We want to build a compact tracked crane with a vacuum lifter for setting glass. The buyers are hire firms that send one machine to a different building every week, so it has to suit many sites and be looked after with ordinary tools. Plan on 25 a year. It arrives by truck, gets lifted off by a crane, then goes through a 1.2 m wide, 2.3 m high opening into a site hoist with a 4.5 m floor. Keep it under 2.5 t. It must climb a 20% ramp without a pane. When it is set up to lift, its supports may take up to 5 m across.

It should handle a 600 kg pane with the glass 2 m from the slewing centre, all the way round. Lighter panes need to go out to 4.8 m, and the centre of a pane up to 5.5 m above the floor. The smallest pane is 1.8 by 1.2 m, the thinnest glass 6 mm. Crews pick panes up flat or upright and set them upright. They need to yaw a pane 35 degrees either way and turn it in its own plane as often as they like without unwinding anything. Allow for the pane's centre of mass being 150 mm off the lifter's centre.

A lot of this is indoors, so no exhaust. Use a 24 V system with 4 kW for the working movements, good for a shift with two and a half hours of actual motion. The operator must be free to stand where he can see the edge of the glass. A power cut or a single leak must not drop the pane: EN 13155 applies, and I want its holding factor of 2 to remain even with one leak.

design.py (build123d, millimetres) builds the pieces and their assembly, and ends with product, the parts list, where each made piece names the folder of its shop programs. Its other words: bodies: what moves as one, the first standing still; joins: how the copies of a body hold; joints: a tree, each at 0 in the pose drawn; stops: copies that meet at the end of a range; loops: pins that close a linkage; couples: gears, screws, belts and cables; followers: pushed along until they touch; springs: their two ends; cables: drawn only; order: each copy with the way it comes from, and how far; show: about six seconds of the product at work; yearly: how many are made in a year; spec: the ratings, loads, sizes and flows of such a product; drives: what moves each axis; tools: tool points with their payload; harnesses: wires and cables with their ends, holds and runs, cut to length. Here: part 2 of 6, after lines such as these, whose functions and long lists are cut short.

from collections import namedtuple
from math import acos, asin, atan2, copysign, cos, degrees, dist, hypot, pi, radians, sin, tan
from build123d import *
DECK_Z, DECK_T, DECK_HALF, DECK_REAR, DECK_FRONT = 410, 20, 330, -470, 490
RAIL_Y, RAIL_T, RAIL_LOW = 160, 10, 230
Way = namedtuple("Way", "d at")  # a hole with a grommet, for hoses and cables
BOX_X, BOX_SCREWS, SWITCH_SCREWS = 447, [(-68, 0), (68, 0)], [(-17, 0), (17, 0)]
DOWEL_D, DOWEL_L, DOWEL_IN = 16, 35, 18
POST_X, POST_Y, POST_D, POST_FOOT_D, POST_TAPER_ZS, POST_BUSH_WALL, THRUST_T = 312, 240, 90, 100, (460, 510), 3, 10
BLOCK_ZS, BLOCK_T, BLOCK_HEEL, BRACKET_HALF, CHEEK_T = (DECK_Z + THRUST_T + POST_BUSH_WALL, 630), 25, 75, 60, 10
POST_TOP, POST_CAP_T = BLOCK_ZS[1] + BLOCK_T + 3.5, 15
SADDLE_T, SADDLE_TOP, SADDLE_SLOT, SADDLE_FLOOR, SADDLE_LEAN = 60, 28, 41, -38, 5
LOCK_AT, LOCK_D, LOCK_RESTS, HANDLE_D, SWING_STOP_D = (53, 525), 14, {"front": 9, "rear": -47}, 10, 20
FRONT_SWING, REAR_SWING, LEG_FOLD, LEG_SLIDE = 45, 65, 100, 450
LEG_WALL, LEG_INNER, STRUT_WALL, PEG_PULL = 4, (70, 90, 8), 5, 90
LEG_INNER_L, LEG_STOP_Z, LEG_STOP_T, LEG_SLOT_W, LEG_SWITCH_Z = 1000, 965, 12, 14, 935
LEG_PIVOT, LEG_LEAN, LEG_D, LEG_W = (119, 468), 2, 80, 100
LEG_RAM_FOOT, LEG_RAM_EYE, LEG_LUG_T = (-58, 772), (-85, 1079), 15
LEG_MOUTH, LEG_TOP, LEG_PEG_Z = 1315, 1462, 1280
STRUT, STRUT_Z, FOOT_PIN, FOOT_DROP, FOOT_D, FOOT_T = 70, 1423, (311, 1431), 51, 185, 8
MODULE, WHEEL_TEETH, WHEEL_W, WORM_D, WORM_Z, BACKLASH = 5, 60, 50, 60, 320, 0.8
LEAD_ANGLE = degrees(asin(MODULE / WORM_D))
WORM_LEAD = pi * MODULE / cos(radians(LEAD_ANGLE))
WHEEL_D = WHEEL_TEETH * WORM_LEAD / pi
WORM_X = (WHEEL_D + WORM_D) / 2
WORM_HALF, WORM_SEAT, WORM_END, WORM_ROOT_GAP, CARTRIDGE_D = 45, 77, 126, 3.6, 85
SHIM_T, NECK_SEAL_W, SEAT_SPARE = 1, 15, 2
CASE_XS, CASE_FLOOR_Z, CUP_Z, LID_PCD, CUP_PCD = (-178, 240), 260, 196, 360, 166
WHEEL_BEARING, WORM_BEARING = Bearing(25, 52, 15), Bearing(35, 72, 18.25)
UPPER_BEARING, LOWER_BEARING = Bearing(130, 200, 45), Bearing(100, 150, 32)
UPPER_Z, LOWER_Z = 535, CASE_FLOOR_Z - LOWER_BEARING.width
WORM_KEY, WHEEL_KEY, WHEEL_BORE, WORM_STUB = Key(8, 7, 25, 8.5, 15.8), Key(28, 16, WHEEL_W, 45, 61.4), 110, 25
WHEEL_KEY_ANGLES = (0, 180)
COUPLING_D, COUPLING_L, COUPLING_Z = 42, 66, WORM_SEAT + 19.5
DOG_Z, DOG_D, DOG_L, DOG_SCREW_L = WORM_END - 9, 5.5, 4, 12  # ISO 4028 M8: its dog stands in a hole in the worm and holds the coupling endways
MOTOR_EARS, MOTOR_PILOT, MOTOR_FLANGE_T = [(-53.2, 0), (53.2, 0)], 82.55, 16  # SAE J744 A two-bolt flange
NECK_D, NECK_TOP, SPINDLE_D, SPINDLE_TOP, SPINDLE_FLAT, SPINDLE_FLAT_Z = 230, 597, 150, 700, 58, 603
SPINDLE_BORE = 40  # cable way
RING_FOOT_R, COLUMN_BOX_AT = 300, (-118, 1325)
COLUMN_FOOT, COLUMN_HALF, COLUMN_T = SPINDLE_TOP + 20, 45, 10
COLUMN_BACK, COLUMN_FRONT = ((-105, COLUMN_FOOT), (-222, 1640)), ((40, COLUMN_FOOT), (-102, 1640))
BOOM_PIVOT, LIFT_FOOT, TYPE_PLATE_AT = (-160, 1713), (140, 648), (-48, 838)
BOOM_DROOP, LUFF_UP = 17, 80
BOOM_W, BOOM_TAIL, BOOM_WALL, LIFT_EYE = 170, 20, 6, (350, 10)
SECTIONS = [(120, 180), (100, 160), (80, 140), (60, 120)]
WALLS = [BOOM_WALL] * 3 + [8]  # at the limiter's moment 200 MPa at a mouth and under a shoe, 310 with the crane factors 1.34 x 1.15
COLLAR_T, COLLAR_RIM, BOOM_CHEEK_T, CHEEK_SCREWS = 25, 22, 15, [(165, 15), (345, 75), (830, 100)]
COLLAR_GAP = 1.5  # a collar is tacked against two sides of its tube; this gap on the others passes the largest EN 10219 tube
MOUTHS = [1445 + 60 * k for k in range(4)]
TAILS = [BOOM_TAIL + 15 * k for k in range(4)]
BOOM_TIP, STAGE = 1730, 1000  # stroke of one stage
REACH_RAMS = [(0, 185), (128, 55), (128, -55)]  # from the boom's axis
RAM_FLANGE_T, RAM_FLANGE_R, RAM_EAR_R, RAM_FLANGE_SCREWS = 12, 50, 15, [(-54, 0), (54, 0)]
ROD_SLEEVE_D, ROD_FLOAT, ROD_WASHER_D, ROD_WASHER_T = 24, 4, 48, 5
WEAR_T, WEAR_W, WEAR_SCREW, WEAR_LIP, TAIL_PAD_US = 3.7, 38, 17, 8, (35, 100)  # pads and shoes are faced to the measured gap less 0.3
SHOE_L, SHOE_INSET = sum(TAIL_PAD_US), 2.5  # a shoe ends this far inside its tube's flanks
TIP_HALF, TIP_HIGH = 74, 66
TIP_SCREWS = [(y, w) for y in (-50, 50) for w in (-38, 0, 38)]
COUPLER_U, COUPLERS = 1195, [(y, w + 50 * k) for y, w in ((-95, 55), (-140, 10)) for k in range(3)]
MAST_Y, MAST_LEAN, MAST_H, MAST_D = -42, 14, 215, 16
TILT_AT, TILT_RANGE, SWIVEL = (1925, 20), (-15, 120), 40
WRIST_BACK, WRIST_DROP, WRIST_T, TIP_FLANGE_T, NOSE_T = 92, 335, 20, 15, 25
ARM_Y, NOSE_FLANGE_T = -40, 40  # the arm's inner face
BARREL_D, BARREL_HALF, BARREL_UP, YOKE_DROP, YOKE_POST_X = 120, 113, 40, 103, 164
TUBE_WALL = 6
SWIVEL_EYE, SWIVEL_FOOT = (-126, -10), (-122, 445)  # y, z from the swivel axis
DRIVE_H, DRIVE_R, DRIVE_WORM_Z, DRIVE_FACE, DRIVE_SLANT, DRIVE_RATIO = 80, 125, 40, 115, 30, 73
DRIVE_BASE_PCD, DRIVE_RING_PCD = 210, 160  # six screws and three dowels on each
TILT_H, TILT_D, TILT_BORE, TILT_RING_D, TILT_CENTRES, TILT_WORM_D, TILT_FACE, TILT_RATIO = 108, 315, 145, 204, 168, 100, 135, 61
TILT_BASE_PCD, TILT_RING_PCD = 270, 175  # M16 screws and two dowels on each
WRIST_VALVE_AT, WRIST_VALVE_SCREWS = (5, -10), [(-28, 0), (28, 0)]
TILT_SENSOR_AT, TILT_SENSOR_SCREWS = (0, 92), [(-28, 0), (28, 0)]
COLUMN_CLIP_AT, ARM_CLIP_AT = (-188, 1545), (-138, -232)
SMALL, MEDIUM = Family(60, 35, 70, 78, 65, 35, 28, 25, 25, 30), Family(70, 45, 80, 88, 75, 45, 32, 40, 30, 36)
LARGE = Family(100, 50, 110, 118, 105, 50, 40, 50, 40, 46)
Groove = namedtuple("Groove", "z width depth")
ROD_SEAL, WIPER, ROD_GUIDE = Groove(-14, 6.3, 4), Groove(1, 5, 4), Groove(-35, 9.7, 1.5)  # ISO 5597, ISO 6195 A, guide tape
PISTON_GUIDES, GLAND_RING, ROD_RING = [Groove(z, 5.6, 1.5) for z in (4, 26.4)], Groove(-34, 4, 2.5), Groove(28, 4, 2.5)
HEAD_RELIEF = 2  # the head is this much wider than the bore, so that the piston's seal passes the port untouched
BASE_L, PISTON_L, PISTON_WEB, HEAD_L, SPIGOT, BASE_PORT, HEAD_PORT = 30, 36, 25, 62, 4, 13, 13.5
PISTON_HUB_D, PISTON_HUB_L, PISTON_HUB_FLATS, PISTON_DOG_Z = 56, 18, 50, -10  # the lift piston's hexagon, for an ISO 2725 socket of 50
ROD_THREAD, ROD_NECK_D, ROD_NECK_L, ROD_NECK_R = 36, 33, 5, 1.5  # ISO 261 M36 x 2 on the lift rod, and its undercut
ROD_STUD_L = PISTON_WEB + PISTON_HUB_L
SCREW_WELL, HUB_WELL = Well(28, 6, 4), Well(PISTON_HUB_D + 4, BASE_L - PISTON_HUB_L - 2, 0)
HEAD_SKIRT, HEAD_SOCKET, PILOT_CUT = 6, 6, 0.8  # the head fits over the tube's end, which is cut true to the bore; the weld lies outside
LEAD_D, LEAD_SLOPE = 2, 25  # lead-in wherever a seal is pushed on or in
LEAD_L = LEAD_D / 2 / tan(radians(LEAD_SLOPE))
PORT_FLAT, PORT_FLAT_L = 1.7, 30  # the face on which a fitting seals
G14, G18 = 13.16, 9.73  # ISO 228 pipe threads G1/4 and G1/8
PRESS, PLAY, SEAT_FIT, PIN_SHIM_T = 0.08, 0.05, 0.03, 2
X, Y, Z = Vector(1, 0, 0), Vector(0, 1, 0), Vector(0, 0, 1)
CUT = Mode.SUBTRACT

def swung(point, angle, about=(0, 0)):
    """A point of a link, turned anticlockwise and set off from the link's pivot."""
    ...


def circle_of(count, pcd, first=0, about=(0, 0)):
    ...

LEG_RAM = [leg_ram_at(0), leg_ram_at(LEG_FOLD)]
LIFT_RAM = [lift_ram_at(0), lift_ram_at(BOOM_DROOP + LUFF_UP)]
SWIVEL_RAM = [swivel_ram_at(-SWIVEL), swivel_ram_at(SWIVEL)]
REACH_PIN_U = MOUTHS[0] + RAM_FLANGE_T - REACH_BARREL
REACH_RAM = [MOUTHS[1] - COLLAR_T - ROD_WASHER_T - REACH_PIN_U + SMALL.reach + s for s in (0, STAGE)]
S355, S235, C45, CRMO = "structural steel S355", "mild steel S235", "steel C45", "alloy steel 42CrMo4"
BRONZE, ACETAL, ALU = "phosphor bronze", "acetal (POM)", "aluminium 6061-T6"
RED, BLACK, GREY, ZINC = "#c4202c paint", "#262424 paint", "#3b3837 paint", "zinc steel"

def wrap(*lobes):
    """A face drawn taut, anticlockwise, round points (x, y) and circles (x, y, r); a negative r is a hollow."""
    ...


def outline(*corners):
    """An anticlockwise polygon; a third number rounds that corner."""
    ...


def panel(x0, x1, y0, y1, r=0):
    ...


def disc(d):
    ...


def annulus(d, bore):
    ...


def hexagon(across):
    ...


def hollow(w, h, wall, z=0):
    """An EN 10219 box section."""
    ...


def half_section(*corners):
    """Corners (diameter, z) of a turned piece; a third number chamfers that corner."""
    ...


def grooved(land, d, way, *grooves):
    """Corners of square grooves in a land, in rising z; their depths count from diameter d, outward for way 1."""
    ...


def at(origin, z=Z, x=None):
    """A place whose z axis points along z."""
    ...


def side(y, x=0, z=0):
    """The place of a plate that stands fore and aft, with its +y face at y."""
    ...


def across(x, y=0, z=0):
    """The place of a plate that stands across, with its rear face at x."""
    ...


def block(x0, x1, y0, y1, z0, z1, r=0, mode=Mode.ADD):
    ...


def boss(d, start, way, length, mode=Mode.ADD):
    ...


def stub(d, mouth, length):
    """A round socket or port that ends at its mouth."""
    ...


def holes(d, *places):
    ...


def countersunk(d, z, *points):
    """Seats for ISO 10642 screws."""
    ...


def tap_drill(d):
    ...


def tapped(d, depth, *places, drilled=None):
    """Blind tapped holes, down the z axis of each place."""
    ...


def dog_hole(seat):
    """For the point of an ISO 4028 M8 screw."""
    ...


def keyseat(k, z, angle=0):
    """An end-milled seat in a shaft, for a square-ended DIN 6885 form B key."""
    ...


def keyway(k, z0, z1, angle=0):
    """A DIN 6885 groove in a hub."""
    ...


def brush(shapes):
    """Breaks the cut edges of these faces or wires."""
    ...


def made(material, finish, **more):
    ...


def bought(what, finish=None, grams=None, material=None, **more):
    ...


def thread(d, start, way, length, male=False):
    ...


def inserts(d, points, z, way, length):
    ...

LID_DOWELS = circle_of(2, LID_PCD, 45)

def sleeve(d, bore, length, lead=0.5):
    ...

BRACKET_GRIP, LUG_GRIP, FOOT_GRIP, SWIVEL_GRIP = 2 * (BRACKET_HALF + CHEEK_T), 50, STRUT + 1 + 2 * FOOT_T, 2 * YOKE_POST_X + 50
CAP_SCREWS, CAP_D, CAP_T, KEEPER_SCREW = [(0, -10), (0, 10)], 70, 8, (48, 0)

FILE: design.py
@bought("ball lock pin 16 x 80 with release button", "stainless steel", 170, "stainless steel")
def make_leg_peg():  # its locking balls are drawn released
    with BuildPart() as p:
        revolve(half_section((0, -LEG_D - 5), (15.8, -LEG_D - 5, 2), (15.8, 0), (28, 0), (28, 10, 2), (10, 10), (10, 14, 1), (0, 14)))
    return p.part


# ---------------------------------------------------------------- outriggers
@made(S355, RED)
def make_bracket_cheek():
    low = BLOCK_ZS[0] - 3
    with BuildPart() as p:
        extrude(wrap((-54, low), (128, low + 20, 20), (134, 618, 12), (74, 638), (-30, 778, 22), (*LEG_RAM_FOOT, 33), (-54, 696)), CHEEK_T)
        holes(SMALL.pin, LEG_PIVOT)
        holes(MEDIUM.pin, LEG_RAM_FOOT)
        holes(LOCK_D, LOCK_AT)
    return p.part


@made(S355, RED)
def make_bracket_block():
    with BuildPart() as p:
        extrude(panel(-BRACKET_HALF, BRACKET_HALF + 10, -BRACKET_HALF, BRACKET_HALF, 15), BLOCK_T)
        holes(POST_D + 2 * POST_BUSH_WALL, (0, 0))
    return p.part


@made(S355, RED)
def make_bracket_heel():  # its rear face meets the swing stop at both ends of the swing
    with BuildPart() as p:
        extrude(panel(-BLOCK_HEEL, BRACKET_HALF + 5, -BRACKET_HALF, BRACKET_HALF, 5), BLOCK_T)
        holes(POST_FOOT_D + 2 * POST_BUSH_WALL, (0, 0))
    return p.part


@made(S355, RED)
def make_ram_saddle():  # bridges the cheeks, so that the cylinder's pin is only sheared
    with BuildPart() as p:
        block(-SADDLE_T / 2, SADDLE_T / 2, -BRACKET_HALF, BRACKET_HALF, -75, SADDLE_TOP)
        block(-SADDLE_T, SADDLE_T, -SADDLE_SLOT / 2, SADDLE_SLOT / 2, SADDLE_FLOOR, SADDLE_TOP, mode=CUT)
        holes(MEDIUM.pin, side(0))
    return p.part


@made(S235, ZINC)
def make_post_cap():
    with BuildPart() as p:
        extrude(disc(108), POST_CAP_T)
        holes(17.5, (0, 0))
    return p.part


@made(S355, RED)
def make_leg_tube():
    with BuildPart() as p:
        extrude(hollow(LEG_D, LEG_W, LEG_WALL, -34), LEG_MOUTH + 34)
        holes(45, at((0, 0, 0), Y))
        holes(16, at((0, 0, LEG_PEG_Z), X))
        for d, x, z in ((16, 0, LEG_STOP_Z), (16, 0, LEG_SWITCH_Z), *[(4, x, LEG_SWITCH_Z) for x, _ in SWITCH_SCREWS]):
            boss(d, (x, 0, z), Y, LEG_W, CUT)  # on the inner side
    return p.part


@made(S355, RED)
def make_leg_boss():
    return sleeve(44.8, SMALL.bush, 2 * BRACKET_HALF - 1)


@made(S355, RED)
def make_stop_boss():
    return washer(12, 28, LEG_STOP_T)


@made(S355, RED)
def make_leg_lug():
    u, z = LEG_RAM_EYE
    with BuildPart() as p:
        extrude(wrap((u, z, MEDIUM.eye_r), (-LEG_D / 2, z - 36), (-LEG_D / 2, z + 170), (-LEG_D / 2 - 8, z + 170)), LEG_LUG_T)
        holes(MEDIUM.pin, LEG_RAM_EYE)
    return p.part


LEG_SLOT_ZS = LEG_STOP_Z - LEG_SLIDE + LEG_SLOT_W / 2 - 6, LEG_STOP_Z + 2


@made(S355, RED)
def make_leg_extension():  # the stop screw runs in its slot; the switch sees steel only when the slot's end has passed
    with BuildPart() as p:
        extrude(hollow(*LEG_INNER, LEG_TOP - LEG_INNER_L), LEG_INNER_L)
        holes(16, *[at((0, 0, LEG_PEG_Z - k * LEG_SLIDE / 2), X) for k in range(3)])
        extrude(side(LEG_W) * wrap(*[(0, z, LEG_SLOT_W / 2) for z in LEG_SLOT_ZS]), LEG_W, dir=-Y, mode=CUT)
    return p.part


@made(S355, RED)
def make_leg_head():
    with BuildPart() as p:
        extrude(hollow(LEG_D, LEG_W, LEG_WALL), LEG_TOP - LEG_MOUTH)
    return p.part


@made(S235, RED)
def make_leg_cap():
    with BuildPart() as p:
        extrude(panel(1 - LEG_D / 2, LEG_D / 2 - 1, 1 - LEG_W / 2, LEG_W / 2 - 1, 8), 4)
    return p.part


@made(S355, RED)
def make_foot_strut():
    with BuildPart() as p:
        extrude(hollow(STRUT, STRUT, STRUT_WALL, LEG_D / 2), FOOT_PIN[0] + 24 - LEG_D / 2)
        holes(SMALL.pin, at((0, FOOT_PIN[1] - STRUT_Z, FOOT_PIN[0]), X))
    return p.part


@made(S355, RED)
def make_foot_disc():
    with BuildPart() as p:
        extrude(disc(FOOT_D), FOOT_T)
    return p.part


@made(S355, RED)
def make_foot_lug():
    with BuildPart() as p:
        extrude(wrap((-45, -FOOT_DROP), (45, -FOOT_DROP), (0, 0, 26)), FOOT_T)
        holes(SMALL.pin + 0.3, (0, 0))
    return p.part


# ---------------------------------------------------------------- cylinders
def eye_nipple(f):
    return across(f.eye_r, 0, f.eye_t / 2)


def ram_eye(f):
    with BuildPart() as p:
        extrude(wrap((-f.rod / 2 - 4, -f.reach), (f.rod / 2 + 4, -f.reach), (0, 0, f.eye_r)), f.eye_t)
        holes(f.bush, (0, 0))
        if f != SMALL:
            boss(6, eye_nipple(f).position, -X, f.eye_r, CUT)
    return p.part


def port_place(f, z, x=None):
    return at((f.cap / 2 - PORT_FLAT, 0, z), X, x)


def port_flat(f):
    block(f.cap / 2 - PORT_FLAT, f.cap, -20, 20, 0, PORT_FLAT_L, mode=CUT)


def ram_base(f, well=SCREW_WELL):
    step = BASE_L - SPIGOT
    with BuildPart() as p:
        revolve(half_section((0, 0), (f.cap, 0, 2), (f.cap, step), (f.bore - 0.4, step), (f.bore - 0.4, BASE_L, 0.5),
                             (well.d, BASE_L), (well.d, well.floor), (0, well.floor)))
        port_flat(f)
        tapped(G14, 14, port_place(f, BASE_PORT), drilled=(f.cap - well.d) / 2 + well.overrun)
    return p.part


def ram_head(f):
    seat, land = f.tube - PILOT_CUT, f.bore + HEAD_RELIEF
    with BuildPart() as p:
        revolve(half_section((seat, -HEAD_SKIRT, 0.5), (f.cap, -HEAD_SKIRT), (f.cap, HEAD_L, 1), (f.thread, HEAD_L), (f.thread, 43), (f.thread + 1, 43),
                             (f.thread + 1, 37), (land + LEAD_D, 37), (land, 37 - LEAD_L), (land, HEAD_SOCKET), (seat, HEAD_SOCKET)))
        port_flat(f)
        boss(G14, (0, 0, HEAD_PORT), X, f.cap, CUT)
    return p.part


def ram_gland(f):
    bore, land, lip = f.rod + 0.4, f.bore + HEAD_RELIEF, f.rod + 4
    inside = [*grooved(bore, f.rod, 1, ROD_GUIDE, ROD_SEAL, WIPER)[:-1], (lip, WIPER.z + WIPER.width), (lip, 8)]
    with BuildPart() as p:
        revolve(half_section((bore, -HEAD_L, 1), (f.rod + 14, -HEAD_L, 1), (f.rod + 14, -38), (land - 0.1, -38, 1), *grooved(land - 0.1, land, -1, GLAND_RING),
                             (land - 0.1, -20), (f.thread, -18.5), (f.thread, -4), (f.thread - 3, -4), (f.thread - 3, 0), (f.cap, 0), (f.cap, 8, 1), *inside[::-1]))
        with PolarLocations(f.cap / 2 - 10, 2, 90):  # for a pin spanner
            add(revolve(half_section((0, 8), (6, 8), (6, 3), (0, 1.2)), mode=Mode.PRIVATE), mode=CUT)
    return p.part


def piston_groove(f):
    """ISO 7425-1."""
    return Groove(16, 4.2, 5.5) if f.bore < 80 else Groove(15, 6.3, 7.75)


def ram_piston(f, centre=((16.5, PISTON_WEB), (16.5, 0))):
    """centre: the corners from the floor of the rod's seat to the face that meets the base."""
    d, seat = f.bore - 0.6, f.rod + 0.1  # it rides on its two guide rings
    with BuildPart() as p:
        revolve(half_section(*centre, (d, 0, 1), *grooved(d, f.bore, -1, *sorted([piston_groove(f), *PISTON_GUIDES])), (d, PISTON_L, 1),
                             (seat, PISTON_L, 0.5), *grooved(seat, f.rod, 1, ROD_RING)[::-1], (seat, PISTON_WEB)))
    return p.part


def ram_tube(f, lengths):
    """Cylinder tube, sold honed to H8. The end is honed again once the head is welded on."""
    end, pilot = lengths[1] - lengths[0] + PISTON_L + SPIGOT + HEAD_SOCKET, f.tube - PILOT_CUT - PLAY
    step = end - HEAD_SOCKET - HEAD_SKIRT
    with BuildPart() as p:
        revolve(half_section((f.bore, 0), (f.tube, 0), (f.tube, step - 1), (pilot, step), (pilot, end), (f.bore + LEAD_D, end), (f.bore, end - LEAD_L)))
    return p.part


def rod_length(f, lengths):
    return lengths[0] - 2 * f.reach - BASE_L - PISTON_WEB


def ram_rod(f, lengths, screwed_tip=False):
    with BuildPart() as p:
        revolve(half_section((0, 0), (f.rod - LEAD_D, 0), (f.rod, LEAD_L), (f.rod, rod_length(f, lengths)), (0, rod_length(f, lengths))))
        tapped(16, 29, at((0, 0, 0), -Z))
        if screwed_tip:
            tapped(16, 29, (0, 0, rod_length(f, lengths)))
    return p.part


@made(S355, RED)
def make_small_eye():
    return ram_eye(SMALL)


@made(S355, RED)
def make_small_base():
    return ram_base(SMALL)


@made(S355, RED, threads=[thread(SMALL.thread, (0, 0, HEAD_L), -Z, 19)])
def make_small_head():
    return ram_head(SMALL)


@made("cast iron", ZINC, threads=[thread(SMALL.thread, (0, 0, -4), -Z, 16, True)])
def make_small_gland():
    return ram_gland(SMALL)


@made("cast iron", "cast iron")
def make_small_piston():
    return ram_piston(SMALL)


@made(S355, BLACK, folder="small_eye")
def make_reach_eye():
    return ram_eye(SMALL)


@made(S355, BLACK, folder="small_base")
def make_reach_base():
    return ram_base(SMALL)


def flanged_head():
    """As it comes off the lathe."""
    with BuildPart() as p:
        add(ram_head(SMALL))
        extrude(Pos(0, 0, HEAD_L) * annulus(2 * (RAM_FLANGE_SCREWS[1][0] + RAM_EAR_R) + 1, SMALL.tube), -RAM_FLANGE_T)
    return p.part


def ram_flange(out=0):
    (left, _), (right, _) = RAM_FLANGE_SCREWS
    return wrap((0, left, RAM_EAR_R + out), (0, 0, RAM_FLANGE_R + out), (0, right, RAM_EAR_R + out), (0, 0, RAM_FLANGE_R + out))


@made(S355, BLACK, folder="small_head", threads=[thread(SMALL.thread, (0, 0, HEAD_L), -Z, 19)])
def make_reach_head():
    return ram_head(SMALL)


@made(S355, BLACK, threads=[thread(SMALL.thread, (0, 0, HEAD_L), -Z, 19)])
def make_flanged_head():  # head and flange in one, for the second and third telescope cylinders
    with BuildPart() as p:
        add(flanged_head())
        extrude(ram_flange(), HEAD_L, both=True, mode=Mode.INTERSECT)
        holes(13.5, *[swung(s, 90) for s in RAM_FLANGE_SCREWS])
    return p.part


@made(S355, RED)
def make_medium_eye():
    return ram_eye(MEDIUM)


@made(S355, RED)
def make_medium_base():
    return ram_base(MEDIUM)


@made(S355, RED, threads=[thread(MEDIUM.thread, (0, 0, HEAD_L), -Z, 19)])
def make_medium_head():
    return ram_head(MEDIUM)


@made("cast iron", ZINC, threads=[thread(MEDIUM.thread, (0, 0, -4), -Z, 16, True)])
def make_medium_gland():
    return ram_gland(MEDIUM)


@made("cast iron", "cast iron")
def make_medium_piston():
    return ram_piston(MEDIUM)


@made(S355, BLACK)
def make_large_eye():
    return ram_eye(LARGE)


@made(S355, BLACK)
def make_large_base():
    return ram_base(LARGE, HUB_WELL)


@made(S355, BLACK, threads=[thread(LARGE.thread, (0, 0, HEAD_L), -Z, 19)])
def make_large_head():
    return ram_head(LARGE)


@made("cast iron", ZINC, threads=[thread(LARGE.thread, (0, 0, -4), -Z, 16, True)])
def make_large_gland():
    return ram_gland(LARGE)


PISTON_DOG_SEAT = at((0, ROD_THREAD / 2, PISTON_DOG_Z), Y)


def large_piston_blank():
    """As it is turned, with the bore at the thread's core."""
    core = tap_drill(ROD_THREAD)
    return ram_piston(LARGE, ((core, PISTON_WEB, 1.5), (core, -PISTON_HUB_L, 1.5), (PISTON_HUB_D, -PISTON_HUB_L, 1), (PISTON_HUB_D, 0)))


@made(C45, "steel", threads=[thread(ROD_THREAD, (0, 0, PISTON_WEB), -Z, ROD_STUD_L)])
def make_large_piston():  # it runs in oil and stays bare
    with BuildPart() as p:
        add(large_piston_blank())
        holes(ROD_THREAD, (0, 0))
        with BuildSketch():
            Circle(LARGE.bore / 2)
            add(hexagon(PISTON_HUB_FLATS), mode=CUT)
        extrude(amount=-PISTON_HUB_L, mode=CUT)
        boss(8, (0, 0, PISTON_DOG_Z), Y, PISTON_HUB_D, CUT)
    return p.part


@made(S355, RED)
def make_leg_ram_tube():  # honed tube is sold cold drawn, EN 10305-1 E355+SR: it yields at 450 MPa, and sees 254 at 315 bar
    return ram_tube(MEDIUM, LEG_RAM)


@made(S355, "chrome")
def make_leg_ram_rod():
    return ram_rod(MEDIUM, LEG_RAM)


@made(S355, BLACK)
def make_lift_ram_tube():
    return ram_tube(LARGE, LIFT_RAM)


@made(S355, "chrome", threads=[thread(ROD_THREAD, (0, 0, -ROD_NECK_L), -Z, ROD_STUD_L - ROD_NECK_L, True)])
def make_lift_ram_rod():
    top, ramp = rod_length(LARGE, LIFT_RAM), (ROD_THREAD - ROD_NECK_D) / 2
    with BuildPart() as p:
        revolve(half_section((0, -ROD_STUD_L), (ROD_THREAD, -ROD_STUD_L, ramp), (ROD_THREAD, -ROD_NECK_L), (ROD_NECK_D, ramp - ROD_NECK_L), (ROD_NECK_D, 0),
                             (LARGE.rod - LEAD_D, 0), (LARGE.rod, LEAD_L), (LARGE.rod, top), (0, top)))
        undercut = p.edges().filter_by(GeomType.CIRCLE).filter_by_position(Axis.Z, -ROD_NECK_L, LEAD_L)
        fillet(undercut.group_by(SortBy.RADIUS)[0], ROD_NECK_R)
        dog_hole(Pos(0, 0, -PISTON_WEB) * PISTON_DOG_SEAT)  # drilled at assembly, through the tightened piston
    return p.part


@made(S355, BLACK)
def make_reach_ram_tube():
    return ram_tube(SMALL, REACH_RAM)


@made(S355, "chrome")
def make_reach_ram_rod():
    return ram_rod(SMALL, REACH_RAM, screwed_tip=True)


@made(S355, RED)
def make_swivel_ram_tube():
    return ram_tube(SMALL, SWIVEL_RAM)


@made(S355, "chrome")
def make_swivel_ram_rod():
    return ram_rod(SMALL, SWIVEL_RAM)


@made(C45, ZINC)
def make_rod_sleeve():  # screwed tight to a telescope rod, it floats in the collar and keeps side loads off the gland
    with BuildPart() as p:
        revolve(half_section((17, -COLLAR_T), (ROD_SLEEVE_D, -COLLAR_T), (ROD_SLEEVE_D, 1), (ROD_WASHER_D, 1), (ROD_WASHER_D, 1 + ROD_WASHER_T, 1), (17, 1 + ROD_WASHER_T)))
    return p.part


@made(S355, ZINC)
def make_rod_washer():
    return washer(16.5, ROD_WASHER_D, ROD_WASHER_T)


VALVE_PORTS = [at((28, s * 28, 18), Y * s) for s in (-1, 1)]


@bought("double load-holding valve on a G1/4 banjo bolt with bonded seals, 350 bar", ZINC, 650, "steel", threads=[thread(G14, (0, 0, 0), -Z, 10, True)])
def make_holding_valve():
    with BuildPart() as p:
        block(-14, 46, -18, 18, 4, 32, 3)
        boss(19, (0, 0, 0), Z, 4)
        boss(G14, (0, 0, 0), -Z, 10)
        extrude(Pos(0, 0, 32) * hexagon(19), 7)
        boss(14, (46, 0, 18), X, 12)
        for mouth in VALVE_PORTS:
            stub(14, mouth, 12)
        boss(6, (0, 0, -10), Z, 28, CUT)
    return p.part


GAUGE_PORTS = [across(56, s * 20, 18) for s in (-1, 1)]  # under the piston, and on the rod's side


@bought("double load-holding valve on a G1/4 banjo bolt, with a gauge port on the cylinder's side of each cartridge, 350 bar", ZINC, 850, "steel",
        threads=[thread(G14, (0, 0, 0), -Z, 10, True), *[thread(G14, port.position, -X, 13) for port in GAUGE_PORTS]])
def make_gauged_valve():
    with BuildPart() as p:
        add(make_holding_valve())
        block(38, 56, -32, 32, 4, 32, 1)
        for port in GAUGE_PORTS:
            boss(G14, port.position, -X, 13, CUT)
    return p.part


PRESSURE_SOCKET = Pos(0, 0, 44)


@bought("pressure transmitter 400 bar, 4-20 mA, G1/4, M8 socket", "stainless steel", 60, "stainless steel", threads=[thread(G14, (0, 0, 0), -Z, 10, True)])
def make_pressure_sensor():
    with BuildPart() as p:
        revolve(half_section((0, -10), (G14, -10), (G14, 0), (18, 0), (18, 36, 1), (0, 36)))
        extrude(hexagon(19), 8)
        stub(8, PRESSURE_SOCKET, 9)
    return p.part


@bought("screw plug DIN 908 G1/4 with seal", ZINC, 15, "steel", threads=[thread(G14, (0, 0, 0), -Z, 10, True)])
def make_port_plug():
    with BuildPart() as p:
        revolve(half_section((0, -10), (G14, -10), (G14, 0), (18, 0), (18, 3, 0.5), (0, 3)))
        extrude(Pos(0, 0, 3) * hexagon(6), -7, mode=CUT)
    return p.part


@bought("adjustable elbow G1/4 with O-ring to 24 degree cone 8L", ZINC, 70, "steel", threads=[thread(G14, (0, 0, 0), -Z, 10, True)])
def make_port_elbow():
    with BuildPart() as p:
        extrude(hexagon(19), 7)
        boss(G14, (0, 0, 0), -Z, 10)
        block(-8, 8, -8, 8, 7, 26, 2)
        boss(14, (8, 0, 18), X, 16)
        boss(6, (0, 0, -10), Z, 31, CUT)
        boss(5, (0, 0, 18), X, 24, CUT)
    return p.part


# ---------------------------------------------------------------- slew gear and column
@bought("throated worm wheel, module 5, 60 teeth, for a worm of 60: CuAl10Fe5Ni5 rim on a steel hub, bore 110 with two keyways", "bronze", 24000, BRONZE)
def make_worm_wheel():
    r, pressure = WHEEL_D / 2, atan2(tan(radians(20)), cos(radians(LEAD_ANGLE)))
    root, throat, outside = r - 1.25 * MODULE, r + MODULE, r + 1.4 * MODULE
    hob = Axis((WORM_X + 10, 0, 0), Y)  # larger than the worm, which eases the ends of the teeth

    def flank(radius, way):
        roll = acos(r * cos(pressure) / radius)
        half = (WORM_LEAD / 2 + BACKLASH) / WHEEL_D - tan(pressure) + pressure + tan(roll) - roll
        return swung((radius, 0), way * degrees(half))

    with BuildPart() as gap:
        with BuildSketch():
            with BuildLine():
                for way in (-1, 1):
                    ThreePointArc(flank(root, way), flank(r, way), flank(outside, way))
                for radius in (root, outside):
                    Line(flank(radius, -1), flank(radius, 1))
            make_face()
        revolve(axis=hob, revolution_arc=140)
    slanted = gap.part.rotate(hob, -70).rotate(Axis.X, -LEAD_ANGLE)
    with BuildPart() as p:
        Cylinder(outside, WHEEL_W)
        Torus(WORM_X, WORM_X - throat, mode=CUT)
        with PolarLocations(0, WHEEL_TEETH, 180 / WHEEL_TEETH):
            add(slanted, mode=CUT)
        holes(WHEEL_BORE, (0, 0))
        for angle in WHEEL_KEY_ANGLES:
            keyway(WHEEL_KEY, -WHEEL_W, WHEEL_W, angle)
    return p.part


WORM_KEY_Z, WORM_JOURNAL, WORM_JOURNAL_END = WORM_END - WORM_KEY.length / 2, WORM_BEARING.bore + 0.02, WORM_SEAT + 19
DOG_SEAT = at((-WORM_STUB / 2, 0, DOG_Z), -X)


def worm_blank(spare=0):
    tip, journal, end, stub = WORM_D + 2 * MODULE, WORM_JOURNAL + spare, WORM_JOURNAL_END, WORM_STUB - 0.03
    with BuildPart() as p:
        revolve(half_section((0, -end), (journal, -end, 1 + spare / 2), (journal, -WORM_SEAT), (44, -WORM_SEAT), (44, -WORM_HALF), (tip, -WORM_HALF, 3),
                             (tip, WORM_HALF, 3), (44, WORM_HALF), (44, WORM_SEAT), (journal, WORM_SEAT), (journal, end, 1 + spare / 2),
                             (stub, end), (stub, WORM_END, 1), (0, WORM_END)))
    return p.part


@made(CRMO, "steel")
def make_worm():
    root, rise = WORM_D / 2 - 1.25 * MODULE, 2.25 * MODULE + 1
    mouth = WORM_ROOT_GAP / 2 + rise * tan(radians(20))
    gap = half_section((2 * root, -WORM_ROOT_GAP / 2), (2 * (root + rise), -mouth), (2 * (root + rise), mouth), (2 * root, WORM_ROOT_GAP / 2))
    with BuildPart() as p:
        add(worm_blank())
        groove = sweep(gap, Edge.make_helix(WORM_LEAD, WORM_LEAD, WORM_D / 2), is_frenet=True, mode=Mode.PRIVATE)
        for k in range(-4, 4):
            add(Pos(0, 0, k * WORM_LEAD) * groove, mode=CUT)
        keyseat(WORM_KEY, WORM_KEY_Z)
        dog_hole(DOG_SEAT)
    return p.part


CARTRIDGE_FACE = RAIL_Y + RAIL_T + 12


@made(S355, BLACK)
def make_worm_cartridge():
    seat, floor, wall = WORM_BEARING.outside - SEAT_FIT, WORM_SEAT + WORM_BEARING.width, RAIL_Y + RAIL_T + SHIM_T
    d, pilot = CARTRIDGE_D - PLAY, MOTOR_PILOT + PLAY
    with BuildPart() as p:
        revolve(half_section((seat, WORM_SEAT, 0.5), (d, WORM_SEAT, 1), (d, wall), (132, wall), (132, CARTRIDGE_FACE, 1), (pilot, CARTRIDGE_FACE, 0.5),
                             (pilot, CARTRIDGE_FACE - 7), (50, CARTRIDGE_FACE - 7), (50, floor + 4), (64, floor + 4), (64, floor), (seat, floor)))
        holes(13.5, *MOTOR_EARS)
    return p.part


@made(S235, "steel")
def make_worm_shim():  # its thickness is picked to set the worm's bearings
    with BuildPart() as p:
        extrude(annulus(132, 86), SHIM_T)
        holes(13.5, *MOTOR_EARS)
    return p.part


@made(S235, BLACK)
def make_worm_cover():
    with BuildPart() as p:
        extrude(disc(132), 12)
        holes(13.5, *MOTOR_EARS)
    return p.part


@made(C45, "blackened steel")
def make_worm_coupling():
    with BuildPart() as p:
        revolve(half_section((WORM_STUB, 0, 0.5), (COUPLING_D, 0, 1), (COUPLING_D, COUPLING_L, 1), (WORM_STUB, COUPLING_L, 0.5)))
        keyway(WORM_KEY, 0, COUPLING_L)
        boss(8, (0, 0, DOG_Z - COUPLING_Z), -X, COUPLING_D, CUT)
    return p.part


@bought("set screw with dog point ISO 4028 M8 x 12", "blackened steel", 3, "steel", threads=[thread(8, (0, 0, 0), Z, DOG_SCREW_L - DOG_L, True)])
def make_dog_screw():
    top = DOG_SCREW_L - DOG_L
    with BuildPart() as p:
        revolve(half_section((0, -DOG_L), (DOG_D, -DOG_L), (DOG_D, 0), (8, 0, 0.6), (8, top, 0.6), (0, top)))
        extrude(Pos(0, 0, top) * hexagon(4), -5, mode=CUT)
    return p.part


@made(S355, BLACK)
def make_slew_lid():
    with BuildPart() as p:
        extrude(disc(LID_PCD + 48), 20)
        holes(210.3, (0, 0))
        countersunk(16, 20, *circle_of(12, LID_PCD))
        holes(DOWEL_D, *LID_DOWELS)
    return p.part


NECK_NIPPLE = Vector(0, NECK_D / 2, UPPER_Z + UPPER_BEARING.width + 1 - DECK_Z)

def slew_neck(spare=0):
    seat, top, floor = UPPER_BEARING.outside - SEAT_FIT - spare, NECK_TOP - DECK_Z, UPPER_Z - DECK_Z + spare / 2
    with BuildPart() as p:
        revolve(half_section((184, 5), (210, 5, 1), (210, 20), (NECK_D, 20), (NECK_D, top, 8), (seat, top), (seat, floor), (184, floor)))
    return p.part


@made(S355, BLACK)
def make_slew_neck():
    with BuildPart() as p:
        add(slew_neck())
        chamfer(p.edges().group_by(Axis.Z)[-1].sort_by(SortBy.RADIUS)[0], 1)
        boss(6, NECK_NIPPLE, -Y, 20, CUT)
    return p.part


@bought("grease nipple DIN 71412 A M6", ZINC, 4, "steel", threads=[thread(6, (0, 0, 0), -Z, 6, True)])
def make_grease_nipple():
    with BuildPart() as p:
        revolve(half_section((2, -6), (6, -6), (6, 4), (4.5, 5), (6.5, 8), (4, 10.5), (2, 10.5)))
        extrude(hexagon(7), 3)
    return p.part


@made(S355, BLACK)
def make_spindle():
    low, high, shoulder = LOWER_BEARING.bore, UPPER_BEARING.bore + 0.02, UPPER_Z + UPPER_BEARING.width
    end, hub, seat = LOWER_Z + 1, WORM_Z - WHEEL_W / 2 + 1, WHEEL_BORE - 2 * PLAY
    with BuildPart() as p:
        revolve(half_section((SPINDLE_BORE, end), (low, end, 1), (low, hub), (seat, hub, 1), (seat, WORM_Z + WHEEL_W / 2), (126, WORM_Z + WHEEL_W / 2),
                             (126, UPPER_Z - 3), (high, UPPER_Z), (high, shoulder), (SPINDLE_D, shoulder, 1), (SPINDLE_D, SPINDLE_TOP), (SPINDLE_BORE, SPINDLE_TOP)))
        block(SPINDLE_FLAT, 80, -60, 60, SPINDLE_FLAT_Z, SPINDLE_TOP, mode=CUT)
        for angle in WHEEL_KEY_ANGLES:
            keyseat(WHEEL_KEY, WORM_Z, angle)
        tapped(12, 26, *[at((x, y, end), -Z) for x, y in circle_of(4, 72, 45)])
    return p.part


@made(S355, "blackened steel")
def make_wheel_spacer():  # faced on assembly to set the column's bearings
    return sleeve(118, LOWER_BEARING.bore + 0.3, WORM_Z - WHEEL_W / 2 - CASE_FLOOR_Z)


@made(S355, ZINC)
def make_spindle_plate():
    with BuildPart() as p:
        extrude(disc(116), 12)
        holes(SPINDLE_BORE, (0, 0))
        holes(13.5, *circle_of(4, 72, 45))
    return p.part


SENSOR_SCREWS = [(-36, 0), (36, 0)]


@made(S235, BLACK)
def make_cup_cover():
    with BuildPart() as p:
        extrude(disc(186), 6)
        holes(42, (0, 0))
        holes(6.6, *circle_of(4, CUP_PCD, 45))
        holes(4, *SENSOR_SCREWS)
    return p.part


@made(S355, BLACK)
def make_column_foot():
    with BuildPart() as p:
        extrude(panel(-118, SPINDLE_FLAT, -70, 70, 20), COLUMN_FOOT - SPINDLE_TOP)
        holes(SPINDLE_BORE, (0, 0))
    return p.part


@made(S355, BLACK)
def make_column_side():
    with BuildPart() as p:
        extrude(wrap(COLUMN_BACK[0], *COLUMN_FRONT, (*BOOM_PIVOT, 55), COLUMN_BACK[1]), COLUMN_T)
        holes(BOSS_D + 0.4, BOOM_PIVOT)
        holes(4, *[swung(s, 90, COLUMN_BOX_AT) for s in BOX_SCREWS])
        holes(6, COLUMN_CLIP_AT)
    return p.part


@made(ALU, "aluminium")
def make_type_plate():
    with BuildPart() as p:
        extrude(panel(-42, 42, -30, 30, 4), 1)
    return p.part


WEB_L, WEB_WAY = 915, Way(36, (800, 0))
BOSS_D, COLUMN_BOSS_L, BOOM_BOSS_L = 68, SECTIONS[0][0] - 1, (SECTIONS[0][0] - LARGE.eye_t) / 2 - 1


@made(S355, BLACK)
def make_column_web():
    with BuildPart() as p:
        extrude(panel(0, WEB_L, -COLUMN_HALF, COLUMN_HALF), COLUMN_T)
        holes(*WEB_WAY)
    return p.part


@made(S355, BLACK)
def make_column_boss():
    with BuildPart() as p:
        add(washer(LARGE.bush, BOSS_D, COLUMN_BOSS_L))
        boss(6, (0, 0, COLUMN_BOSS_L / 2), -X, BOSS_D, CUT)
    return p.part


@made(S355, BLACK)
def make_lift_lug():
    with BuildPart() as p:
        extrude(wrap((SPINDLE_FLAT, SPINDLE_FLAT_Z + 2), (*LIFT_FOOT, 42), (80, SPINDLE_TOP - 20), (70, SPINDLE_TOP - 1), (SPINDLE_FLAT, SPINDLE_TOP - 1)), 20)
        holes(LARGE.pin, LIFT_FOOT)
        holes(8, swung(KEEPER_SCREW, 180, LIFT_FOOT))
    return p.part


# ---------------------------------------------------------------- boom
def round_section(k, u, inset=0):
    """A place on each of the four walls of section k, z outward and x toward the tip."""
    w, h = SECTIONS[k]
    return [at(way * (size / 2 - inset) + Z * u, way, Z) for way, size in ((Y, h), (-Y, h), (X, w), (-X, w))]


def tail_pads(k):
    return round_section(k, TAILS[k] + TAIL_PAD_US[0]) + round_section(k, TAILS[k] + TAIL_PAD_US[1])[:1]


def mouth_pads(k, u, inset):
    """The two wide mouths have a pair of pads below, side by side under the section that they carry."""
    top, bottom, *flanks = round_section(k, u, inset)
    return [top, *([bottom * Pos(0, s * WEAR_W / 2) for s in (-1, 1)] if k < 2 else [bottom]), *flanks]


def boom_section(k, end):
    with BuildPart() as p:
        extrude(hollow(*SECTIONS[k], WALLS[k], TAILS[k]), end - TAILS[k])
        if k:
            with Locations(*tail_pads(k)):
                Hole(10, WALLS[k] + 1)
    return p.part


@made(S355, BLACK)
def make_outer_boom():
    with BuildPart() as p:
        add(boom_section(0, MOUTHS[0]))
        brush([p.faces().sort_by(Axis.Z)[0].outer_wire()])
    return p.part


@made(S355, BLACK)
def make_first_section():
    return boom_section(1, MOUTHS[1])


@made(S355, BLACK)
def make_second_section():
    return boom_section(2, MOUTHS[2])


@made(S355, BLACK)
def make_third_section():
    return boom_section(3, BOOM_TIP)


# The hose bundle is clipped once to each section: under the first two collars, on the flank of the next, and on the tip flange
STAGE_CLIPS = [*[at((-SECTIONS[k][0] / 2, -SECTIONS[k][1] / 2 - COLLAR_RIM, MOUTHS[k] - COLLAR_T / 2), -Y, X) for k in (0, 1)],
               at((-SECTIONS[2][0] / 2 - COLLAR_RIM, 25, MOUTHS[2] - COLLAR_T / 2), -X, -Y) * Rot(0, 0, -30),
               at((-TIP_HALF, -19, BOOM_TIP + TIP_FLANGE_T / 2), -X, Y) * Rot(0, 0, 50)]


def collar(k, top=(), flank=()):
    """The plate round a section's mouth: it takes the rod that pushes it and carries the next cylinder."""
    w, h = (size / 2 for size in SECTIONS[k])
    a, b = w + COLLAR_RIM - 15, h + COLLAR_RIM - 15
    with BuildPart() as p:
        extrude(wrap((-a, -b, 15), *(flank or [(a, -b, 15), (a, b, 15)]), *top, (-a, b, 15)), COLLAR_T)
        block(-w - 0.1, w + COLLAR_GAP, -h - 0.1, h + COLLAR_GAP, 0, COLLAR_T, 2 * WALLS[k], CUT)
        if k:
            holes(ROD_SLEEVE_D + 2 * ROD_FLOAT, REACH_RAMS[k - 1])
        if k < 3:
            holes(SMALL.cap + 0.6, REACH_RAMS[k])
            holes(6, *[place.position for place in mouth_pads(k, 0, BOOM_WALL - WEAR_SCREW)])
            tapped(6, 12, Pos(0, 0, COLLAR_T - MOUTHS[k]) * STAGE_CLIPS[k])
        if k in (1, 2):
            holes(12, *[swung(s, 0, REACH_RAMS[k]) for s in RAM_FLANGE_SCREWS])
    return p.part


@made(S355, BLACK)
def make_outer_collar():
    return collar(0, top=[(*REACH_RAMS[0], 54)])


@made(S355, BLACK)
def make_first_collar():
    return collar(1, top=[(65, 125), (*REACH_RAMS[0], 32)], flank=[(57, -87, 15), (87, -15, -15), (170, 32, 32), (170, 78, 32)])


@made(S355, BLACK)
def make_second_collar():
    return collar(2, flank=[(40, -122, -30), (110, -80, 32), (170, -80, 32), (170, -30, 32), (*REACH_RAMS[1], 37)])


@made(S355, BLACK)
def make_third_collar():
    return collar(3, flank=[(40, -112, -30), (*REACH_RAMS[2], 32), (37, 67, 15)])


@made(S355, BLACK)
def make_boom_cheek():
    with BuildPart() as p:
        extrude(wrap((0, 0, 52), (*LIFT_EYE, 62), (640, 45), (860, 95, 10), (860, 150, 10), (BOOM_TAIL, 160)), BOOM_CHEEK_T)
        holes(LARGE.pin, (0, 0), LIFT_EYE)
        holes(8, KEEPER_SCREW, swung(KEEPER_SCREW, 0, LIFT_EYE))
        holes(6, *CHEEK_SCREWS)
    return p.part


@made(S355, BLACK)
def make_boom_boss():
    return washer(LARGE.pin, BOSS_D, BOOM_BOSS_L)


@made(S235, BLACK)
def make_boom_end_plate():
    w, h = (size / 2 - 2 for size in SECTIONS[0])
    with BuildPart() as p:
        extrude(panel(-w, w, -h, h, 10), 6)
        holes(4, *[swung(s, 90) for s in SENSOR_SCREWS])
        holes(20, (0, 0))  # the length sensor looks through to the tip flange
    return p.part


@made(S355, BLACK)
def make_boom_doubler():  # where the first section's tail presses when it is out
    half = SECTIONS[0][0] / 2 - 2 * BOOM_WALL
    with BuildPart() as p:
        extrude(panel(0, 400, -half, half, 20), 5)
    return p.part


@made(S355, BLACK)
def make_ram_anchor():
    top, w = SECTIONS[0][1] / 2, REACH_RAMS[0][1]
    with BuildPart() as p:
        extrude(wrap((125, top), (215, top), (235, w - 48, -20), (REACH_PIN_U, w, 28), (180, w + 12, 28), (130, w - 30)), 12)
        holes(SMALL.pin, (REACH_PIN_U, w))
    return p.part


@made(ACETAL, "black plastic")
def make_tail_pad():  # shut in by the next tube once the sections are nested
    with BuildPart() as p:
        revolve(half_section((0, -4.5), (20 + PRESS, -4.5, 0.5), (20 + PRESS, 0), (WEAR_W - 1, 0), (WEAR_W - 1, WEAR_T, 1), (0, WEAR_T)))
    return p.part


def tail_shoe(k):
    """A saddle round the two upper tail pads. It wraps its tube's corners, so that the load passes from web to web."""
    (w, h), r = SECTIONS[k], 2 * WALLS[k]
    with BuildPart() as p:
        block(0, SHOE_L, SHOE_INSET - w / 2, w / 2 - SHOE_INSET, -r / 3, WEAR_T)
        extrude(across(0) * panel(-w / 2, w / 2, -h, 0, r), SHOE_L, mode=CUT)
        holes(WEAR_W - 0.6, *[(u, 0) for u in TAIL_PAD_US])
    return p.part


@made(ACETAL, "black plastic")
def make_first_shoe():
    return tail_shoe(1)


@made(ACETAL, "black plastic")
def make_second_shoe():
    return tail_shoe(2)


@made(ACETAL, "black plastic")
def make_third_shoe():
    return tail_shoe(3)


@made(ACETAL, "black plastic")
def make_mouth_pad():
    with BuildPart() as p:
        extrude(outline((-80, 1 - WEAR_T), (-79, -WEAR_T), (WEAR_LIP, -WEAR_T), (WEAR_LIP, WEAR_SCREW + 9), (0, WEAR_SCREW + 9), (0, 0), (-80, 0)),
                WEAR_W / 2, both=True)
        holes(6.6, at((0, WEAR_SCREW, 0), X))
    return p.part


@made(S235, BLACK)
def make_coupler_plate():
    with BuildPart() as p:
        extrude(outline((-165, -25, 15), (-SECTIONS[0][0] / 2, -25), (-SECTIONS[0][0] / 2, 180, 15), (-115, 180, 15), (-165, 125, 15)), 6)
        holes(18.5, *COUPLERS)
    return p.part


@bought("hydraulic quick coupling ISO 7241-A 1/4 for bulkheads", ZINC, 190, "steel", threads=[{**thread(16, (0, 0, 0), -Z, 22, True), "d": 18, "pitch": 1.5}])
def make_quick_coupling():
    with BuildPart() as p:
        revolve(half_section((7, -70), (14, -70), (14, -22), (18, -22), (18, 0), (22, 0), (22, 16), (28, 16, 1), (28, 44, 1), (20, 44), (20, 56), (7, 56)))
        extrude(hexagon(24), 10)
    return p.part


@bought("bulkhead lock nut M18x1.5", ZINC, 14, "steel", threads=[{**thread(16, (0, 0, 0), Z, 6), "d": 18, "pitch": 1.5}])
def make_bulkhead_nut():
    return nut(18, 24, 6)


def dust_cap():
    """It stays on the hose, and tells by its colour where that goes."""
    with BuildPart() as p:
        revolve(half_section((18.6, 0), (32, 0, 1), (32, 20, 4), (18, 20), (18, 30, 1), (13, 30), (13, 12), (18.6, 12)))
    return p.part


@bought("dust and marker boot for a 1/4 coupling, red", "#d02820 plastic", 8, "TPE")
def make_red_cap():
    return dust_cap()


@bought("dust and marker boot for a 1/4 coupling, yellow", "#f0b428 plastic", 8, "TPE")
def make_yellow_cap():
    return dust_cap()


@bought("dust and marker boot for a 1/4 coupling, blue", "#3850a8 plastic", 8, "TPE")
def make_blue_cap():
    return dust_cap()


@made(S355, BLACK)
def make_hose_mast():
    with BuildPart() as p:
        boss(MAST_D, (0, 0, -10), Z, MAST_H + 10)
        split(bisect_by=Plane.XY.rotated((0, MAST_LEAN, 0)))
    return p.part


@made("PA12", "black plastic")
def make_mast_fender():
    with BuildPart() as p:
        revolve(half_section((MAST_D + 0.25, 0), (30, 0), (48, 43), (48, 83), (24, 138), (MAST_D + 0.25, 138)))
    return p.part


@bought("ball knob DIN 319 40, press-on with tolerance ring", "aluminium", 75, "aluminium")
def make_mast_knob():
    with BuildPart() as p:
        Sphere(20)
        boss(MAST_D - 0.09, (0, 0, 0), -Z, 20, CUT)
    return p.part


@made(S355, BLACK)
def make_tip_flange():
    with BuildPart() as p:
        extrude(panel(-TIP_HALF, TIP_HALF, -TIP_HIGH, TIP_HIGH, 14), TIP_FLANGE_T)
        holes(17.5, *TIP_SCREWS)
        tapped(6, 12, Pos(0, 0, -BOOM_TIP) * STAGE_CLIPS[3])
    return p.part


# ---------------------------------------------------------------- wrist
NOSE_ROOT, NOSE_Y = BOOM_TIP + TIP_FLANGE_T + NOSE_FLANGE_T - TILT_AT[0], ARM_Y + TILT_H + NOSE_T
ARM_SCREWS = [point for k, point in enumerate(circle_of(8, TILT_BASE_PCD)) if k != 3]  # the cylinder's lugs stand over the eighth hole
TILT_DOWEL_ANGLE = 22.5


@made(S355, RED)
def make_nose_flange():
    with BuildPart() as p:
        extrude(panel(-TIP_HALF, NOSE_Y + 14, -TIP_HIGH, TIP_HIGH, 14), NOSE_FLANGE_T)
        holes(16, *TIP_SCREWS)
    return p.part


@made(S355, RED)
def make_nose_plate():
    w = BOOM_W - TILT_AT[1]
    with BuildPart() as p:
        extrude(wrap((NOSE_ROOT, w - 62), (0, 0, 114), (-35, 110, 95), (NOSE_ROOT, w + 62)), NOSE_T)
        holes(60, (0, 0))
        holes(DOWEL_D, *circle_of(2, TILT_RING_PCD, BOOM_DROOP + TILT_DOWEL_ANGLE))
        brush(p.faces().filter_by(Plane.XY))
        holes(17.5, *circle_of(8, TILT_RING_PCD, BOOM_DROOP))
    return p.part


ARM_FOOT = BARREL_UP - WRIST_DROP + 44.8  # the edge that is welded to the swivel barrel


@made(S355, RED)
def make_arm_plate():
    with BuildPart() as p:
        extrude(wrap((0, 0, TILT_D / 2), (-WRIST_BACK - 60, ARM_FOOT), (-WRIST_BACK + 105, ARM_FOOT), (65, -205, -40)), WRIST_T)
        countersunk(16, WRIST_T, *ARM_SCREWS)
        holes(DOWEL_D, *circle_of(2, TILT_BASE_PCD, TILT_DOWEL_ANGLE))
        holes(4, *[swung(s, 0, TILT_SENSOR_AT) for s in TILT_SENSOR_SCREWS])
        holes(6, ARM_CLIP_AT, *[swung(s, 0, WRIST_VALVE_AT) for s in WRIST_VALVE_SCREWS])
    return p.part


@made(S355, RED)
def make_arm_rib():  # between the barrel and the tilt drive's worm
    with BuildPart() as p:
        extrude(outline((ARM_Y, 30), (0, 30), (0, 70), (-30, 92), (ARM_Y, 115)), 15)
        holes(BARREL_D + 0.2, (0, 0))
    return p.part


@made(S355, RED)
def make_swivel_barrel():
    with BuildPart() as p:
        extrude(annulus(BARREL_D, BARREL_D - 2 * TUBE_WALL), BARREL_HALF, both=True)
    return p.part


@made(S355, RED)
def make_barrel_end():
    with BuildPart() as p:
        extrude(wrap((0, 0, 30), (0, BARREL_UP, BARREL_D / 2 + 3)), SMALL.eye_t)
        holes(SMALL.bush, (0, 0))
    return p.part


@made(S355, RED)
def make_arm_lug():
    face, z = ARM_Y - WRIST_T, SWIVEL_FOOT[1]
    with BuildPart() as p:
        extrude(wrap((*SWIVEL_FOOT, 27), (face - 24, z - 36, -10), (face - 8, z - 100), (face, z - 100), (face, z - 10)), 12)
        holes(SMALL.pin, SWIVEL_FOOT)
    return p.part


@made(S355, RED)
def make_yoke_base():
    with BuildPart() as p:
        with BuildSketch():
            RectangleRounded(SWIVEL_GRIP + 16, 110, 12)
            Circle(DRIVE_R + 3)
        extrude(amount=WRIST_T)
        brush(p.faces().filter_by(Plane.XY))
        holes(13.5, *circle_of(6, DRIVE_BASE_PCD, DRIVE_SLANT))
        holes(DOWEL_D, *circle_of(3, DRIVE_BASE_PCD, DRIVE_SLANT - 30))
    return p.part


@made(S355, RED)
def make_yoke_post():
    with BuildPart() as p:
        block(-25, 25, -30, 30, -YOKE_DROP, 24)
        holes(SMALL.pin, at((0, 0, 0), X))
    return p.part


@made(S355, RED)
def make_yoke_lever():
    with BuildPart() as p:
        extrude(wrap((-122, -YOKE_DROP), (-30, -YOKE_DROP), (*SWIVEL_EYE, 27)), 12)
        holes(SMALL.pin, SWIVEL_EYE)
    return p.part


SLEW_DRIVE = "enclosed slewing ring worm gearbox, 7 inch, 73:1, 1.5 kNm, tilting moment 13.5 kNm, lip sealed"
TILT_GEARBOX = "enclosed slewing ring worm gearbox, 9 inch, 61:1, 6.5 kNm, tilting moment 33 kNm, lip sealed"
DRIVE_MOTOR, TILT_MOTOR = at((DRIVE_R, DRIVE_FACE, DRIVE_WORM_Z), -Y), at((TILT_CENTRES, TILT_FACE, TILT_H / 2), -Y)
BASE_DOWELS, RING_DOWELS = (circle_of(3, pcd, 30) for pcd in (DRIVE_BASE_PCD, DRIVE_RING_PCD))
TILT_DOWELS = [circle_of(2, pcd, 90 - TILT_DOWEL_ANGLE) for pcd in (TILT_BASE_PCD, TILT_RING_PCD)]


def motor_flange(r):
    (left, _), (right, _) = MOTOR_EARS
    return wrap((left, 0, 12), (0, 0, r), (right, 0, 12), (0, 0, r))


@bought(SLEW_DRIVE, RED, 15000, "ductile iron", threads=inserts(12, circle_of(6, DRIVE_BASE_PCD), 0, Z, 20)
        + [thread(10, (DRIVE_R + x, DRIVE_FACE, DRIVE_WORM_Z), -Y, 21) for x, _ in MOTOR_EARS])
def make_drive_housing():
    with BuildPart() as p:
        revolve(half_section((100, 0), (2 * DRIVE_R, 0, 2), (2 * DRIVE_R, 72, 6), (100, 72)))
        boss(68, (DRIVE_R, -66, DRIVE_WORM_Z), Y, DRIVE_FACE + 66)
        extrude(DRIVE_MOTOR * motor_flange(33), 22)
        boss(200.2, (0, 0, 25), Z, 60, CUT)
        boss(50.2, (DRIVE_R, -60, DRIVE_WORM_Z), Y, 200, CUT)
        for x, y in circle_of(6, DRIVE_BASE_PCD):
            boss(12, (x, y, 0), Z, 20, CUT)
        for x, y in BASE_DOWELS:
            boss(DOWEL_D, (x, y, 0), Z, DOWEL_IN, CUT)
        for x, _ in MOTOR_EARS:
            boss(10, (DRIVE_R + x, DRIVE_FACE, DRIVE_WORM_Z), -Y, 21, CUT)
    return p.part


@bought(SLEW_DRIVE, RED, 9000, "steel", threads=inserts(12, circle_of(6, DRIVE_RING_PCD), DRIVE_H, -Z, 28))
def make_drive_ring():
    with BuildPart() as p:
        revolve(half_section((100, 25), (200, 25), (200, DRIVE_H, 1), (100, DRIVE_H)))
        for x, y in circle_of(6, DRIVE_RING_PCD):
            boss(12, (x, y, DRIVE_H), -Z, 28, CUT)
        for x, y in RING_DOWELS:
            boss(DOWEL_D, (x, y, DRIVE_H), -Z, DOWEL_IN, CUT)
    return p.part


def drive_worm(length):
    with BuildPart() as p:
        revolve(half_section((25, 6), (50, 6), (50, 40), (48, 40), (48, length - 20), (50, length - 20), (50, length), (0, length), (0, 34), (25, 34)))
        keyway(WORM_KEY, 6, 34)
    return p.part


@bought(SLEW_DRIVE, "steel", 2000, "steel")
def make_drive_worm():
    return drive_worm(175)


@bought(TILT_GEARBOX, RED, 26800, "ductile iron", threads=inserts(16, circle_of(8, TILT_BASE_PCD), 0, Z, 28)
        + [thread(10, (TILT_CENTRES + x, TILT_FACE, TILT_H / 2), -Y, 21) for x, _ in MOTOR_EARS])
def make_tilt_housing():
    wheel, top, neck = 2 * TILT_CENTRES - 48, TILT_H - 8, TILT_RING_D + 0.2
    with BuildPart() as p:
        revolve(half_section((TILT_BORE, 0), (TILT_D, 0, 2), (TILT_D, top, 8), (TILT_BORE, top)))
        boss(TILT_WORM_D, (TILT_CENTRES, -100, TILT_H / 2), Y, 200)
        boss(80, TILT_MOTOR.position, -Y, TILT_FACE + 108)
        extrude(TILT_MOTOR * motor_flange(41), 22)
        revolve(half_section((0, 32), (neck, 32), (neck, 34), (wheel, 34), (wheel, 80), (neck, 80), (neck, TILT_H), (0, TILT_H)), mode=CUT)
        boss(50.2, TILT_MOTOR.position, -Y, TILT_FACE + 95, CUT)
        for x, y in circle_of(8, TILT_BASE_PCD):
            boss(16, (x, y, 0), Z, 28, CUT)
        for x, y in TILT_DOWELS[0]:
            boss(DOWEL_D, (x, y, 0), Z, DOWEL_IN, CUT)
        for x, _ in MOTOR_EARS:
            boss(10, (TILT_CENTRES + x, TILT_FACE, TILT_H / 2), -Y, 21, CUT)
    return p.part


@bought(TILT_GEARBOX, RED, 19000, "steel", threads=inserts(16, circle_of(8, TILT_RING_PCD), TILT_H, -Z, 30))
def make_tilt_ring():
    wheel = 2 * TILT_CENTRES - 50
    with BuildPart() as p:
        revolve(half_section((TILT_BORE, 32), (TILT_RING_D, 32), (TILT_RING_D, 35), (wheel, 35), (wheel, 79), (TILT_RING_D, 79),
                             (TILT_RING_D, TILT_H, 1), (TILT_BORE, TILT_H)))
        for x, y in circle_of(8, TILT_RING_PCD):
            boss(16, (x, y, TILT_H), -Z, 30, CUT)
        for x, y in TILT_DOWELS[1]:
            boss(DOWEL_D, (x, y, TILT_H), -Z, DOWEL_IN, CUT)
    return p.part


@bought(TILT_GEARBOX, "steel", 3200, "steel")
def make_tilt_worm():
    return drive_worm(TILT_FACE + 95)


MOTOR_PORTS = [at((x, -49, -100), -Y) for x in (-13, 13)]
ORBITAL = "orbital hydraulic motor 125 cc, 300 Nm at 170 bar, 25 keyed shaft, with double load-holding valve"
ROTATE_MOTOR = "orbital hydraulic motor 25 cc, 60 Nm at 170 bar, 25 keyed shaft, with double load-holding valve"  # it stalls at its gearbox's rating


def orbital_motor():
    with BuildPart() as p:
        revolve(half_section((0, -112), (78, -112, 5), (78, -90), (74, -90), (74, -70), (78, -70), (78, -12), (49.9, -12), (49.9, 4, 0.5),
                             (25.1, 4), (25.1, -44), (34.2, -44), (34.2, -60), (0, -60)))
        extrude(motor_flange(39), -12)
        block(-32, 32, -32, 32, -140, -105, 4)  # the holding valves, behind the ports
        boss(25.1, (0, 0, -60), Z, 70, CUT)
        holes(11, *MOTOR_EARS)
        for mouth in MOTOR_PORTS:
            stub(19, mouth, 24)
    return p.part


def orbital_shaft():
    with BuildPart() as p:
        revolve(half_section((0, -60), (34, -60), (34, -44), (25, -44), (25, 32, 1), (0, 32)))
        block(0, 15.5, -4, 4, 8, 30)
    return p.part


@bought(ORBITAL, "#8c1c22 paint", 5900, "cast iron")
def make_orbital_motor():
    return orbital_motor()


@bought(ORBITAL, "steel", 380, "steel")
def make_orbital_shaft():
    return orbital_shaft()


@bought(ROTATE_MOTOR, "#8c1c22 paint", 5400, "cast iron")
def make_rotate_motor():
    return orbital_motor()


@bought(ROTATE_MOTOR, "steel", 380, "steel")
def make_rotate_shaft():
    return orbital_shaft()


SLEW_MOTOR = "orbital hydraulic motor 100 cc, 190 Nm at 140 bar, SAE A flange, 25 keyed shaft, with double load-holding valve"
SLEW_PORTS = [across(47, 54, z) for z in (-55, -85)]


@bought(SLEW_MOTOR, BLACK, 7200, "cast iron")
def make_slew_motor():
    with BuildPart() as p:
        revolve(half_section((0, -137), (92, -137, 5), (92, -100), (80, -100), (80, 0), (MOTOR_PILOT, 0), (MOTOR_PILOT, 6.3, 0.5), (0, 6.3)))
        extrude(motor_flange(46), -MOTOR_FLANGE_T)
        block(-35, 35, 30, 68, -98, -42)
        boss(25.1, (0, 0, -44), Z, 60, CUT)
        boss(34.2, (0, 0, -60), Z, 16, CUT)
        holes(13.5, *MOTOR_EARS)
        for mouth in SLEW_PORTS:
            stub(19, mouth, 12)
    return p.part


@bought(SLEW_MOTOR, "steel", 470, "steel")
def make_slew_motor_shaft():
    with BuildPart() as p:
        revolve(half_section((0, -60), (34, -60), (34, -44), (25, -44), (25, 55, 1), (0, 55)))
        block(0, 15.5, -4, 4, 20, 52)
    return p.part
